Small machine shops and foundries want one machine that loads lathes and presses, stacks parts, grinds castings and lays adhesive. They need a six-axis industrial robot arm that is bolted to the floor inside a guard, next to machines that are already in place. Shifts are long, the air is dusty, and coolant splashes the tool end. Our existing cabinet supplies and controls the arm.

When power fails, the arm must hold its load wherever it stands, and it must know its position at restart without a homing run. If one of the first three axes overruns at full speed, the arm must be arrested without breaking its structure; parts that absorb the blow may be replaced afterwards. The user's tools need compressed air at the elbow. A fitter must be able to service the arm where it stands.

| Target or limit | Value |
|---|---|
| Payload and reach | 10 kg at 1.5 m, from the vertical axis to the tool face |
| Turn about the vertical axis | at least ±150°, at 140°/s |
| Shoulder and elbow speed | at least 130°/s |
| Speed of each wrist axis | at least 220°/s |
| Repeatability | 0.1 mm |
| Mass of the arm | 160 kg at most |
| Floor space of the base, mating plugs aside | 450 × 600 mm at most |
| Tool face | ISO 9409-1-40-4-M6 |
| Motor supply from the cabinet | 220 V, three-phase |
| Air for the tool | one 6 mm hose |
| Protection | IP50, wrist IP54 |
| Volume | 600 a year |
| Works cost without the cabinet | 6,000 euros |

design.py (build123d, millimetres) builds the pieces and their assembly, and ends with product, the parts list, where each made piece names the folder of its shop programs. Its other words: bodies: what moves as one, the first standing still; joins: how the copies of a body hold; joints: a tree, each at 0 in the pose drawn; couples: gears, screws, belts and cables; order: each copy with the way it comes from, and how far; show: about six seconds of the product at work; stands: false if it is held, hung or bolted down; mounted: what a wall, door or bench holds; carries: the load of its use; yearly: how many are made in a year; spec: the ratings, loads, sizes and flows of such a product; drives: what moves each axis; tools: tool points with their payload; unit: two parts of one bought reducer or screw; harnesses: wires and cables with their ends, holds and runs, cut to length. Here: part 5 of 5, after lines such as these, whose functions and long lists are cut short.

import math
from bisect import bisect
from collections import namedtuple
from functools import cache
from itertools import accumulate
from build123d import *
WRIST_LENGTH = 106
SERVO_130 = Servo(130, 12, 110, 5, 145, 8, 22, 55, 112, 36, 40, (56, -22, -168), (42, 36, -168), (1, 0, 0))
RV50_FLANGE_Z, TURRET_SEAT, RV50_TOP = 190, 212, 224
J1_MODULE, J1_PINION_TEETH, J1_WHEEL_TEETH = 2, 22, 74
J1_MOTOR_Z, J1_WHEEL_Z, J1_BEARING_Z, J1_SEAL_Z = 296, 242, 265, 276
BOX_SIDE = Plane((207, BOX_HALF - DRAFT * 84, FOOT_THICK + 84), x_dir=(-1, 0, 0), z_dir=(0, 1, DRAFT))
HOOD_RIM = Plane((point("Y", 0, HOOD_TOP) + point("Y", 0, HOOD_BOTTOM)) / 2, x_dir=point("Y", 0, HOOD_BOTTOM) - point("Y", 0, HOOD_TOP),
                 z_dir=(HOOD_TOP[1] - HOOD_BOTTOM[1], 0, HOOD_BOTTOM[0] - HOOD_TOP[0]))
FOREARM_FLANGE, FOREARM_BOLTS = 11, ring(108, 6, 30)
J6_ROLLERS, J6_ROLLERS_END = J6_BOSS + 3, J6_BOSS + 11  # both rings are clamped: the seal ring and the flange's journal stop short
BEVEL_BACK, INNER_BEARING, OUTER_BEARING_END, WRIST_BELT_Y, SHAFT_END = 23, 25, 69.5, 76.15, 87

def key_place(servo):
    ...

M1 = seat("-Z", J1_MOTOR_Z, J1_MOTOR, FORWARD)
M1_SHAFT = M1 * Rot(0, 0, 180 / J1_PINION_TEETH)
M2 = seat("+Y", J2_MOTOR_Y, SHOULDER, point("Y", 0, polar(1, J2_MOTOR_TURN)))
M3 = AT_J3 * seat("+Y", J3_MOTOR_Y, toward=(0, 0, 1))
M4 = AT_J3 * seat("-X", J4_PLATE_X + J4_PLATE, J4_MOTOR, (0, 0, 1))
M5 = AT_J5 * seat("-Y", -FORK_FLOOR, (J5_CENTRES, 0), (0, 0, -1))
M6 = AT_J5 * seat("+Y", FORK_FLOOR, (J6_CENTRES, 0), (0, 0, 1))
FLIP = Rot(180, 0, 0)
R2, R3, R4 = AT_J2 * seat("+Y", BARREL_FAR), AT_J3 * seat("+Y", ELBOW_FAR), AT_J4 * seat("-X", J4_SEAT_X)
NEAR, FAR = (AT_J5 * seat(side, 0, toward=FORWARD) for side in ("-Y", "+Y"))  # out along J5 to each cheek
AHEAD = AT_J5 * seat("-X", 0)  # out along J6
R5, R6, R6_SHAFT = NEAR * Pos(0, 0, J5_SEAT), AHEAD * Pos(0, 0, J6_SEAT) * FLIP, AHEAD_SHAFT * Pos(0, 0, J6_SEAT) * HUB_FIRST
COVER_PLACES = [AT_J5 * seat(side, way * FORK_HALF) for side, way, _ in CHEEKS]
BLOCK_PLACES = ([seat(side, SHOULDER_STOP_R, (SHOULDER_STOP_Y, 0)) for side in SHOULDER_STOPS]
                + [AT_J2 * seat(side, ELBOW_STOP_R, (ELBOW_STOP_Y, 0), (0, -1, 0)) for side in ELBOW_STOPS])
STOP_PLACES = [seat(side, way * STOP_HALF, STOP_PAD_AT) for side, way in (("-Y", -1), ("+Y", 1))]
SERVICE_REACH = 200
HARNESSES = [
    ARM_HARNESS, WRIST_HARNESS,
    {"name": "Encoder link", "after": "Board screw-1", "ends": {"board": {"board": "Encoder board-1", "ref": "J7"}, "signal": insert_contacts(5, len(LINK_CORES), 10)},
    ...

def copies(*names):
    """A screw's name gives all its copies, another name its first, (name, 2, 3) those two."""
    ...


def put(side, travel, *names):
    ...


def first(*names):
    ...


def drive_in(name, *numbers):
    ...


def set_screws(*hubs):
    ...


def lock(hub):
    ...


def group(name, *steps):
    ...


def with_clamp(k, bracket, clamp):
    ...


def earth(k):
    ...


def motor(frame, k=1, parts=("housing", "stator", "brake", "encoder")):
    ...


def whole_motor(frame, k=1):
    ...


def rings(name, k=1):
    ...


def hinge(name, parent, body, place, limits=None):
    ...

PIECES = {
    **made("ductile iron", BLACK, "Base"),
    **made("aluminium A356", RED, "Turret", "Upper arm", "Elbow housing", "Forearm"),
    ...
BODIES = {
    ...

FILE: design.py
    "forearm": copies("Forearm", "J4 reducer output", "J4 ring", "J4 output screw", "J4 sleeve", "J4 sleeve screw", "Forearm dowel", "Forearm bolt", "Tie bracket", "Forearm bracket screw",
                      ("J4 cable clamp", 2), ("Cable clamp screw", 7, 8), ("Earth washer", 6), ("Earth screw", 5),
                      ("Wrist gasket", 1, 2), ("Wrist cover", 1, 2), "Wrist cover screw", ("Wrist motor plate", 1, 2), "Wrist plate screw", *motor(40), *motor(40, 2), "Wrist motor screw",
                      "J5 belt", "J6 belt", "J5 housing", "J5 housing screw", "J5 cap", "J5 circular spline", "J5 spline screw", "Fork bearing inner", ("Fork bearing outer", 2),
                      ("Shaft bearing outer", 1, 2), "Bearing shim", "Bearing retainer", "Retainer screw"),
    "wrist head": copies("Wrist head", "J5 flexspline", "J5 clamp", ("J5 dowel", 1, 2), "J5 output screw", "Fork bearing outer", ("Fork bearing inner", 2), "Trunnion", "Trunnion screw", "Bevel bearing outer",
                         ("Shaft bearing outer", 3, 4, 5), "Bevel cartridge", "Cartridge screw", "Wrist nose", "Nose screw", "J6 circular spline", "J6 spline screw",
                         "Pilot bearing outer", "Flange bearing outer", "Seal ring", "Seal ring screw", "J6 seal"),
    "flange": copies("Tool flange", "Flange bearing inner", "Output washer", "J6 flexspline", "J6 clamp", ("J6 dowel", 1, 2), "J6 output screw"),
    "J1 input": copies("J1 reducer input", "J1 centre gear", "Centre gear screw", "Centre bearing inner"),
    "J1 rotor": copies("Motor 130 rotor", "Shaft key", "J1 pinion", "End washer", "J1 shaft screw"),
    "J2 rotor": copies(("Motor 130 rotor", 2), ("Shaft key", 2), "J2 reducer input", "J2 shaft screw"),
    "J3 rotor": copies("Motor 80 rotor", ("Shaft key", 3), "J3 reducer input", "J3 shaft screw"),
    "J4 input": copies("J4 reducer input", "J4 hollow pulley", "J4 pulley screw"),
    "J4 rotor": copies("Motor 60 rotor", "J4 motor pulley", set_screws(1)),
    "J5 input": copies("J5 shaft", "J5 wave generator", "J5 pulley", ("Shaft bearing inner", 1, 2), "Spacer ring", set_screws(4, 6), "Shaft circlip", "Pilot bearing inner"),
    "J5 rotor": copies("Motor 40 rotor", "Wrist pulley", set_screws(2)),
    "J6 input": copies("J6 shaft", "J6 wave generator", ("Mitre gear", 2), ("Shaft bearing inner", 4, 5), ("Spacer ring", 4), "Bearing sleeve", set_screws(7, 9), "Shaft washer", "Shaft end screw"),
    "cross shaft": copies("Cross shaft", "Mitre gear", ("Wrist pulley", 3), ("Shaft bearing inner", 3), "Bevel bearing inner", ("Spacer ring", 2, 3), set_screws(5, 8)),
    "J6 rotor": copies(("Motor 40 rotor", 2), ("Wrist pulley", 2), set_screws(3)),
}

PRESSED = (
    ("Centre bearing inner", "J1 reducer input"), ("J1 seal", "Turret"), ("J2 seal", "Turret"), ("J3 seal", "Elbow housing"), ("J6 seal", "Seal ring"),
    ("Fork bearing outer", "Wrist head"), (("Fork bearing inner", 2), "Trunnion"), ("J1 liner", "J1 sleeve"), ("Earth stud", "Connector plate"), ("Forearm dowel", "J4 ring"),
    *(pair for k in (1, 2) for pair in ((("J5 dowel", k), "Wrist head"), (("J6 dowel", k), "Tool flange"), (("Stop buffer", k), ("Striker screw", k)))),
    ("Bevel bearing inner", "Cross shaft"), ("Bevel bearing outer", "Trunnion"), ("Pilot bearing inner", "J5 shaft"),
    *((("Stop block dowel", k), "Turret" if k < 5 else "Upper arm") for k in range(1, 9)),
    *((("Shaft bearing inner", k), shaft) for k, shaft in enumerate(("J5 shaft", "J5 shaft", "Cross shaft", "J6 shaft", "J6 shaft"), 1)),
    *((("Shaft bearing outer", k), housing) for k, housing in enumerate(("J5 cap", "J5 cap", "Trunnion", "Bevel cartridge", "Bevel cartridge"), 1)),
)

ORDER = [
    first("Base"),
    group("J1 reducer", first("J1 reducer case", "J1 reducer carrier", "J1 reducer input"), put("+Z", 70, "J1 case O-ring"), put("-Z", 10, "J1 carrier O-ring"),
          put("+Z", 40, "J1 centre gear"), drive_in("Centre gear screw"), put("+Z", 15, *rings("Centre"))),
    group("turret", first("Turret"), put("-Z", 90, "J1 seal"), put("+Y", 100, "J2 seal"), put("-Z", 80, "@J1 reducer"), drive_in("J1 case bolt")),
    group("J1 sleeve", first("J1 sleeve"), put("+Z", 170, "J1 sleeve O-ring")),
    put("+Z", 110, "@turret"), drive_in("J1 carrier bolt"), put("-Z", 300, "@J1 sleeve"), drive_in("J1 sleeve screw"), put("+Z", 440, "J1 liner"),
    put("+Y", 15, "Drain plug"), *earth(1),
    with_clamp(1, "Base bracket", "J1 cable clamp"), put("-Z", 140, "@base bracket"), drive_in("Base bracket screw"),
    put("+X", 15, "Screw plug"), put("+Z", 15, ("Screw plug", 2, 3)),
    with_clamp(2, "Turret bracket", ("J1 cable clamp", 2)), put("+Z", 300, "@turret bracket"), drive_in("Turret bracket screw"),
    group("J1 motor", first(*whole_motor(130)), put(M1_SHAFT * key_place(SERVO_130), 10, "Shaft key"), put("-Z", 60, "J1 pinion"), put("-Z", 10, "End washer"), drive_in("J1 shaft screw"),
          put("-Z", 80, "J1 motor O-ring")),
    put("+Z", 330, "@J1 motor"), put("+Z", 10, ("J1 motor washer", 1, 2, 3, 4)), drive_in("J1 motor screw"),
    group("J2 reducer", first("J2 reducer case", "J2 reducer carrier"), put("-Y", 30, "J2 case O-ring"), put("+Y", 15, "J2 output O-ring")),
    put("+Y", 40, "@J2 reducer"), drive_in("J2 case bolt"),

    group("J2 motor", first(*whole_motor(130, 2)), put(M2 * key_place(SERVO_130), 10, ("Shaft key", 2)), put("+Y", 60, "J2 reducer input"), put("+Y", 110, "J2 shaft screw")),
    put("-Y", 280, "@J2 motor"), drive_in("J2 motor screw"),
    group("upper arm", first("Upper arm"), drive_in("Striker screw", 1), put("-Y", 15, "Stop buffer")),
    put("+Y", 100, "@upper arm"), put("+Y", 30, ("J2 bolt strip", 1, 2)), drive_in("J2 output bolt"),
    group("J3 reducer", first("J3 reducer case", "J3 reducer carrier"), put("-Y", 30, "J3 case O-ring"), put("+Y", 15, "J3 output O-ring")),
    group("J3 motor", first(*whole_motor(80)), put("+Z", 10, ("Shaft key", 3)), put("+Y", 40, "J3 reducer input"), put("+Y", 75, "J3 shaft screw")),
    group("J4 reducer", first("J4 reducer housing", "J4 reducer output", "J4 reducer input"), put("+X", 10, "J4 hollow pulley"), drive_in("J4 pulley screw")),
    with_clamp(3, "Elbow bracket", "J4 cable clamp"),
    group("J4 motor", first(*whole_motor(60)), put("-X", 40, "J4 motor plate"), drive_in("J4 motor screw"), put("-X", 30, "J4 motor pulley"), *lock(1),
          put("+X", 20, "@elbow bracket"), drive_in("Elbow bracket screw")),
    group("elbow", first("Elbow housing"), put("+Y", 60, "J3 seal"), put("+Y", 40, "@J3 reducer"), drive_in("J3 case bolt"), put("-Y", 220, "@J3 motor"), drive_in("J3 motor screw"),
          put("-X", 70, "@J4 reducer"), drive_in("J4 reducer screw"), {"put": ["@J4 motor"], "path": [[22, 0, 0], [170, 0, 100]]},
          {"put": copies("J4 belt"), "in_place": "threaded"}, drive_in("J4 plate screw"),
          put("-X", 25, "J4 ring"), drive_in("J4 output screw"), put("-X", 110, "J4 sleeve"), drive_in("J4 sleeve screw"), put("-Y", 25, "Air outlet"),
          put("-X", 15, "Forearm dowel"), drive_in("Striker screw", 2), put("+Y", 15, ("Stop buffer", 2)), put("+X", 15, ("Screw plug", 6))),
    put("-Y", 70, "@elbow"), put("+Y", 50, ("J3 bolt strip", 1, 2)), drive_in("J3 output bolt"), put("+Y", 15, ("Screw plug", 4, 5)),
    group("J6 input", first("Bevel cartridge"), put("-X", 15, *rings("Shaft", 4)), put("-X", 40, "J6 shaft"), put("+X", 35, "Bearing sleeve"), put("+X", 25, *rings("Shaft", 5)),
          put("+X", 20, ("Spacer ring", 4)), put("+X", 20, ("Mitre gear", 2)), *lock(9), put("-X", 15, "J6 wave generator"), *lock(7), put("-X", 10, "Shaft washer"), drive_in("Shaft end screw")),
    group("flange", first("Tool flange"), put("+X", 10, ("J6 dowel", 1, 2))),
    group("nose", first("Wrist nose"), put("-X", 15, *rings("Flange")), put("-X", 10, "Seal ring"), drive_in("Seal ring screw"), put("-X", 10, "J6 seal"), put("-X", 25, "@flange"),
          put("+X", 30, "Output washer"), put("+X", 30, "J6 flexspline"), put("+X", 40, "J6 clamp"), drive_in("J6 output screw"), put("+X", 15, "J6 circular spline"), drive_in("J6 spline screw")),
    group("head", first("Wrist head"), put("-Y", 20, ("J5 dowel", 1, 2)), put("-Y", 15, *rings("Fork")), put("-X", 60, "@J6 input"), drive_in("Cartridge screw"), put("-X", 25, "@nose"), drive_in("Nose screw")),
    group("trunnion", first("Trunnion"), put("+Y", 20, *rings("Fork", 2)), put("-Y", 15, *rings("Bevel")), put("+Y", 70, "Cross shaft"), put("+Y", 30, *rings("Shaft", 3)), put("-Y", 20, ("Spacer ring", 3)),
          put("-Y", 20, "Mitre gear"), *lock(8), put("+Y", 20, ("Spacer ring", 2)), put("+Y", 20, ("Wrist pulley", 3)), *lock(5)),
    group("J5 shaft", first("J5 shaft"), put("+Y", 30, "J5 wave generator"), *lock(6), put("+Y", 20, "Shaft circlip"), put("+Y", 10, *rings("Pilot"))),
    group("J5 input", first("J5 cap"), put("-Y", 20, *rings("Shaft", 1)), put("+Y", 20, *rings("Shaft", 2)), put("+Y", 40, "@J5 shaft"), put("-Y", 20, "Spacer ring"),
          put("-Y", 20, "J5 pulley"), *lock(4)),
    *(group(f"wrist motor {k}", first(*whole_motor(40, k)), put(side, 30, ("Wrist motor plate", k)), drive_in("Wrist motor screw", *range(4 * k - 3, 4 * k + 1)),
            put(side, 25, ("Wrist pulley", k)), *lock(k + 1)) for k, side in ((1, "-Y"), (2, "+Y"))),
    with_clamp(4, "Tie bracket", ("J4 cable clamp", 2)),
    group("forearm", first("Forearm"), {"put": ["@tie bracket"], "path": [[0, 12, 0], [-80, 0, 0], [0, 70, 0]]}, drive_in("Forearm bracket screw"),
          put("-X", 110, "@head"), put("-Y", 50, "J5 housing"), put("+Y", 70, "@trunnion"), drive_in("Trunnion screw"), drive_in("J5 housing screw"),
          put("+Y", 40, "Bearing shim"), put("+Y", 30, "Bearing retainer"), drive_in("Retainer screw"),
          put("-Y", 50, "J5 flexspline"), put("-Y", 55, "J5 clamp"), drive_in("J5 output screw"), put("-Y", 30, "J5 circular spline"), put("-Y", 30, "@J5 input"), drive_in("J5 spline screw")),
    put("-X", 20, "@forearm"), *({"put": copies(("Forearm bolt", k)), "path": [[-30, 0, 0], [0, y, z]]} for k, (y, z) in enumerate(FOREARM_BOLTS, 1)),
    put("+Y", 10, "Conduit flange"), drive_in("Conduit flange screw"), put("+Y", 15, ("Conduit fitting", 1, 2)),
    put("+Y", 10, ("Conduit holder", 1, 2)), drive_in("Holder screw"), drive_in("Blanking screw"), *(step for k in (2, 3, 4, 5) for step in earth(k)),
    put("+Y", 120, "@wrist motor 2"), {"put": copies("J6 belt"), "in_place": "threaded"}, drive_in("Wrist plate screw", 5, 6, 7, 8),
    put("-Y", 120, "@wrist motor 1"), {"put": copies("J5 belt"), "in_place": "threaded"}, drive_in("Wrist plate screw", 1, 2, 3, 4),
    group("connector plate", first("Connector plate"), put("+X", 20, "Earth stud"), put("+X", 30, "Multipole insert"), drive_in("Insert screw"), put("+X", 12, ("Locking post", 1, 2)),
          put("-X", 10, "Earth bar"), drive_in("Earth bar screw"), put("-X", 20, "Earth washer"), put("+X", 25, "Air union"), put("-X", 20, "Earth nut"),
          put("-X", 10, ("Board standoff", 1, 2, 3, 4)), put("-X", 10, "Encoder board"), drive_in("Board screw"),
          put("-X", 10, "Cell pad"), put("-X", 25, ("Backup cell", 1, 2)), put("-X", 10, ("Cell spacer", 1, 2)), put("-X", 10, "Cell clamp"), drive_in("Cell clamp screw")),
    put("+X", SERVICE_REACH, "@connector plate"), drive_in("Connector plate screw"), put("-Z", 20, "Bottom cover"), drive_in("Bottom cover screw"),
    put("+Z", 230, "Turret hood"), put("+Z", 220, "Turret hood screw"), put("-Y", 80, "Shoulder cover"), drive_in("Shoulder cover screw"),
    put("-Y", 40, "Elbow cover"), drive_in("Elbow cover screw"), put(HOOD_RIM, 70, "Elbow hood"), drive_in("Elbow hood screw"),
    *(step for k, place in enumerate(COVER_PLACES, 1) for step in
      (put(place, 25, ("Wrist gasket", k)), put(place, 25, ("Wrist cover", k)), drive_in("Wrist cover screw", *range(7 * k - 6, 7 * k + 1)))),
    *(step for k, place in enumerate(BLOCK_PLACES, 1) for step in
      (put(place, 16, ("Stop block dowel", 2 * k - 1, 2 * k)), put(place, 12, ("Stop block", k)), put(place, 10, ("Stop block washer", 2 * k - 1, 2 * k)), drive_in("Stop block screw", 2 * k - 1, 2 * k))),
    *(step for k, place in enumerate(STOP_PLACES, 1) for step in
      (put(place, 10, ("Stop pad", k)), put(place, 10, ("Stop sleeve", 2 * k - 1, 2 * k)), drive_in("Stop screw", 2 * k - 1, 2 * k))),
    put(BOX_SIDE, 10, "Rating plate"), drive_in("Rating plate screw"),
]

TOOL_POINT = list((AHEAD * Pos(0, 0, WRIST_LENGTH)).position)
product = {
    "name": "Six-axis industrial robot arm, 10 kg",
    "yearly": 600,
    "pieces": PIECES,
    "bodies": BODIES,
    "joins": [*([*copies(*pair), "press"] for pair in PRESSED), [*copies("Cell pad", "Connector plate"), "glue"]],  # the foam is self-adhesive
    # The ranges are the controller's; the hard stops of J1 to J3 lie beyond them, and J4 to J6 have none.
    "joints": [
        hinge("J1", "base", "turret", Pos(0, 0, RV50_FLANGE_Z), [-165, 165]),
        hinge("J2", "turret", "upper arm", R2, [-95, 70]),
        hinge("J3", "upper arm", "elbow", R3, [-83, 75]),
        hinge("J4", "elbow", "forearm", R4, [-180, 180]),
        hinge("J5", "forearm", "wrist head", FAR, [-115, 115]),
        hinge("J6", "wrist head", "flange", AHEAD * Pos(0, 0, J6_ROLLERS), [-360, 360]),
        hinge("J1 input", "turret", "J1 input", Pos(0, 0, J1_BEARING_Z)),
        hinge("J1 rotor", "turret", "J1 rotor", M1 * FLIP),
        hinge("J2 rotor", "turret", "J2 rotor", M2),
        hinge("J3 rotor", "elbow", "J3 rotor", M3),
        hinge("J4 input", "elbow", "J4 input", R4),
        hinge("J4 rotor", "elbow", "J4 rotor", M4),
        hinge("J5 input", "forearm", "J5 input", R5 * FLIP),
        hinge("J5 rotor", "forearm", "J5 rotor", M5 * FLIP),
        hinge("J6 input", "wrist head", "J6 input", AHEAD * Pos(0, 0, INNER_BEARING)),
        hinge("cross shaft", "wrist head", "cross shaft", FAR * Pos(0, 0, INNER_BEARING)),
        hinge("J6 rotor", "forearm", "J6 rotor", M6),
    ],
    "couples": [
        {"follows": "J1 input", "drive": "J1", "ratio": -32.54, "between": copies("J1 reducer input", "J1 reducer carrier"), "unit": True},
        {"follows": "J1 rotor", "drive": "J1 input", "ratio": -J1_WHEEL_TEETH / J1_PINION_TEETH, "between": copies("J1 pinion", "J1 centre gear")},
        {"follows": "J2 rotor", "drive": "J2", "ratio": 121, "between": copies("J2 reducer input", "J2 reducer carrier"), "unit": True},
        {"follows": "J3 rotor", "drive": "J3", "ratio": -81, "between": copies("J3 reducer input", "J3 reducer carrier"), "unit": True},
        {"follows": "J4 input", "drive": "J4", "ratio": -50, "between": copies("J4 reducer input", "J4 reducer output"), "unit": True},
        {"follows": "J4 rotor", "drive": "J4 input", "between": copies("J4 motor pulley", "J4 hollow pulley"), "belt": "J4 belt-1"},
        {"follows": "J5 input", "drive": "J5", "ratio": -80, "between": copies("J5 wave generator", "J5 flexspline"), "unit": True},
        {"follows": "J5 rotor", "drive": "J5 input", "between": copies("Wrist pulley", "J5 pulley"), "belt": "J5 belt-1"},
        {"follows": "J6 input", "drive": "J6", "ratio": -80, "between": copies("J6 wave generator", "J6 flexspline"), "unit": True},
        {"follows": "cross shaft", "drive": "J6 input", "ratio": -1, "between": copies(("Mitre gear", 1, 2))},
        # The J6 motor also turns one for one with J5, which the controller adds; a couple has only one drive
        {"follows": "J6 rotor", "drive": "cross shaft", "between": copies(("Wrist pulley", 2, 3)), "belt": "J6 belt-1"},
    ],
    # Each rating is the lower of the reducer's own and of motor torque x ratio x efficiency (0.8 cycloidal, 0.7 strain wave).
    "drives": [{"joint": joint, "by": copies(*motor(frame, k, ("stator", "rotor"))), "rated": rated, "peak": peak, "speed": speed, "brake": True, **more}
               for joint, frame, k, rated, peak, speed, more in (
                   ("J1", 130, 1, 420, 1225, 163, {}), ("J2", 130, 2, 412, 1029, 148, {}), ("J3", 80, 1, 155, 412, 223, {}),
                   ("J4", 60, 1, 33, 98, 250, {}), ("J5", 40, 1, 22, 43, 270, {}), ("J6", 40, 2, 7.8, 23, 337, {"with": "J5"}))],
    "tools": [{"on": "Tool flange-1", "at": TOOL_POINT, "payload_kg": 10}],
    "order": ORDER,
    "harnesses": HARNESSES,
    "show": [
        {"move": {"J1": 70, "J2": -35, "J3": 5, "J5": -60, "J6": 90}, "seconds": 1.2},
        {"move": {"J2": -58, "J3": -8, "J5": -24}, "seconds": 0.7},
        {"move": {"J2": -25, "J3": 10, "J5": -75}, "seconds": 0.7},
        {"move": {"J1": -100, "J2": 12, "J3": -25, "J4": 150, "J5": 45, "J6": -180}, "seconds": 1.7},
        {"move": {"J2": -30, "J3": 22, "J4": 90, "J5": 15}, "seconds": 0.8},
        {"move": {"J1": 0, "J2": 0, "J3": 0, "J4": 0, "J5": 0, "J6": 0}, "seconds": 1.3},
    ],
    "stands": False,  # it works bolted to the floor, inside a guard
    "mounted": ["Base-1"],
    "carries": [{"on": ["Tool flange-1"], "newtons": 98}],
    "spec": {"grams": 130000, "size": [None, None, 1410], "volts": 220, "ip": 50, "mates": [["Tool flange-1", "PCD 40"]]},
}
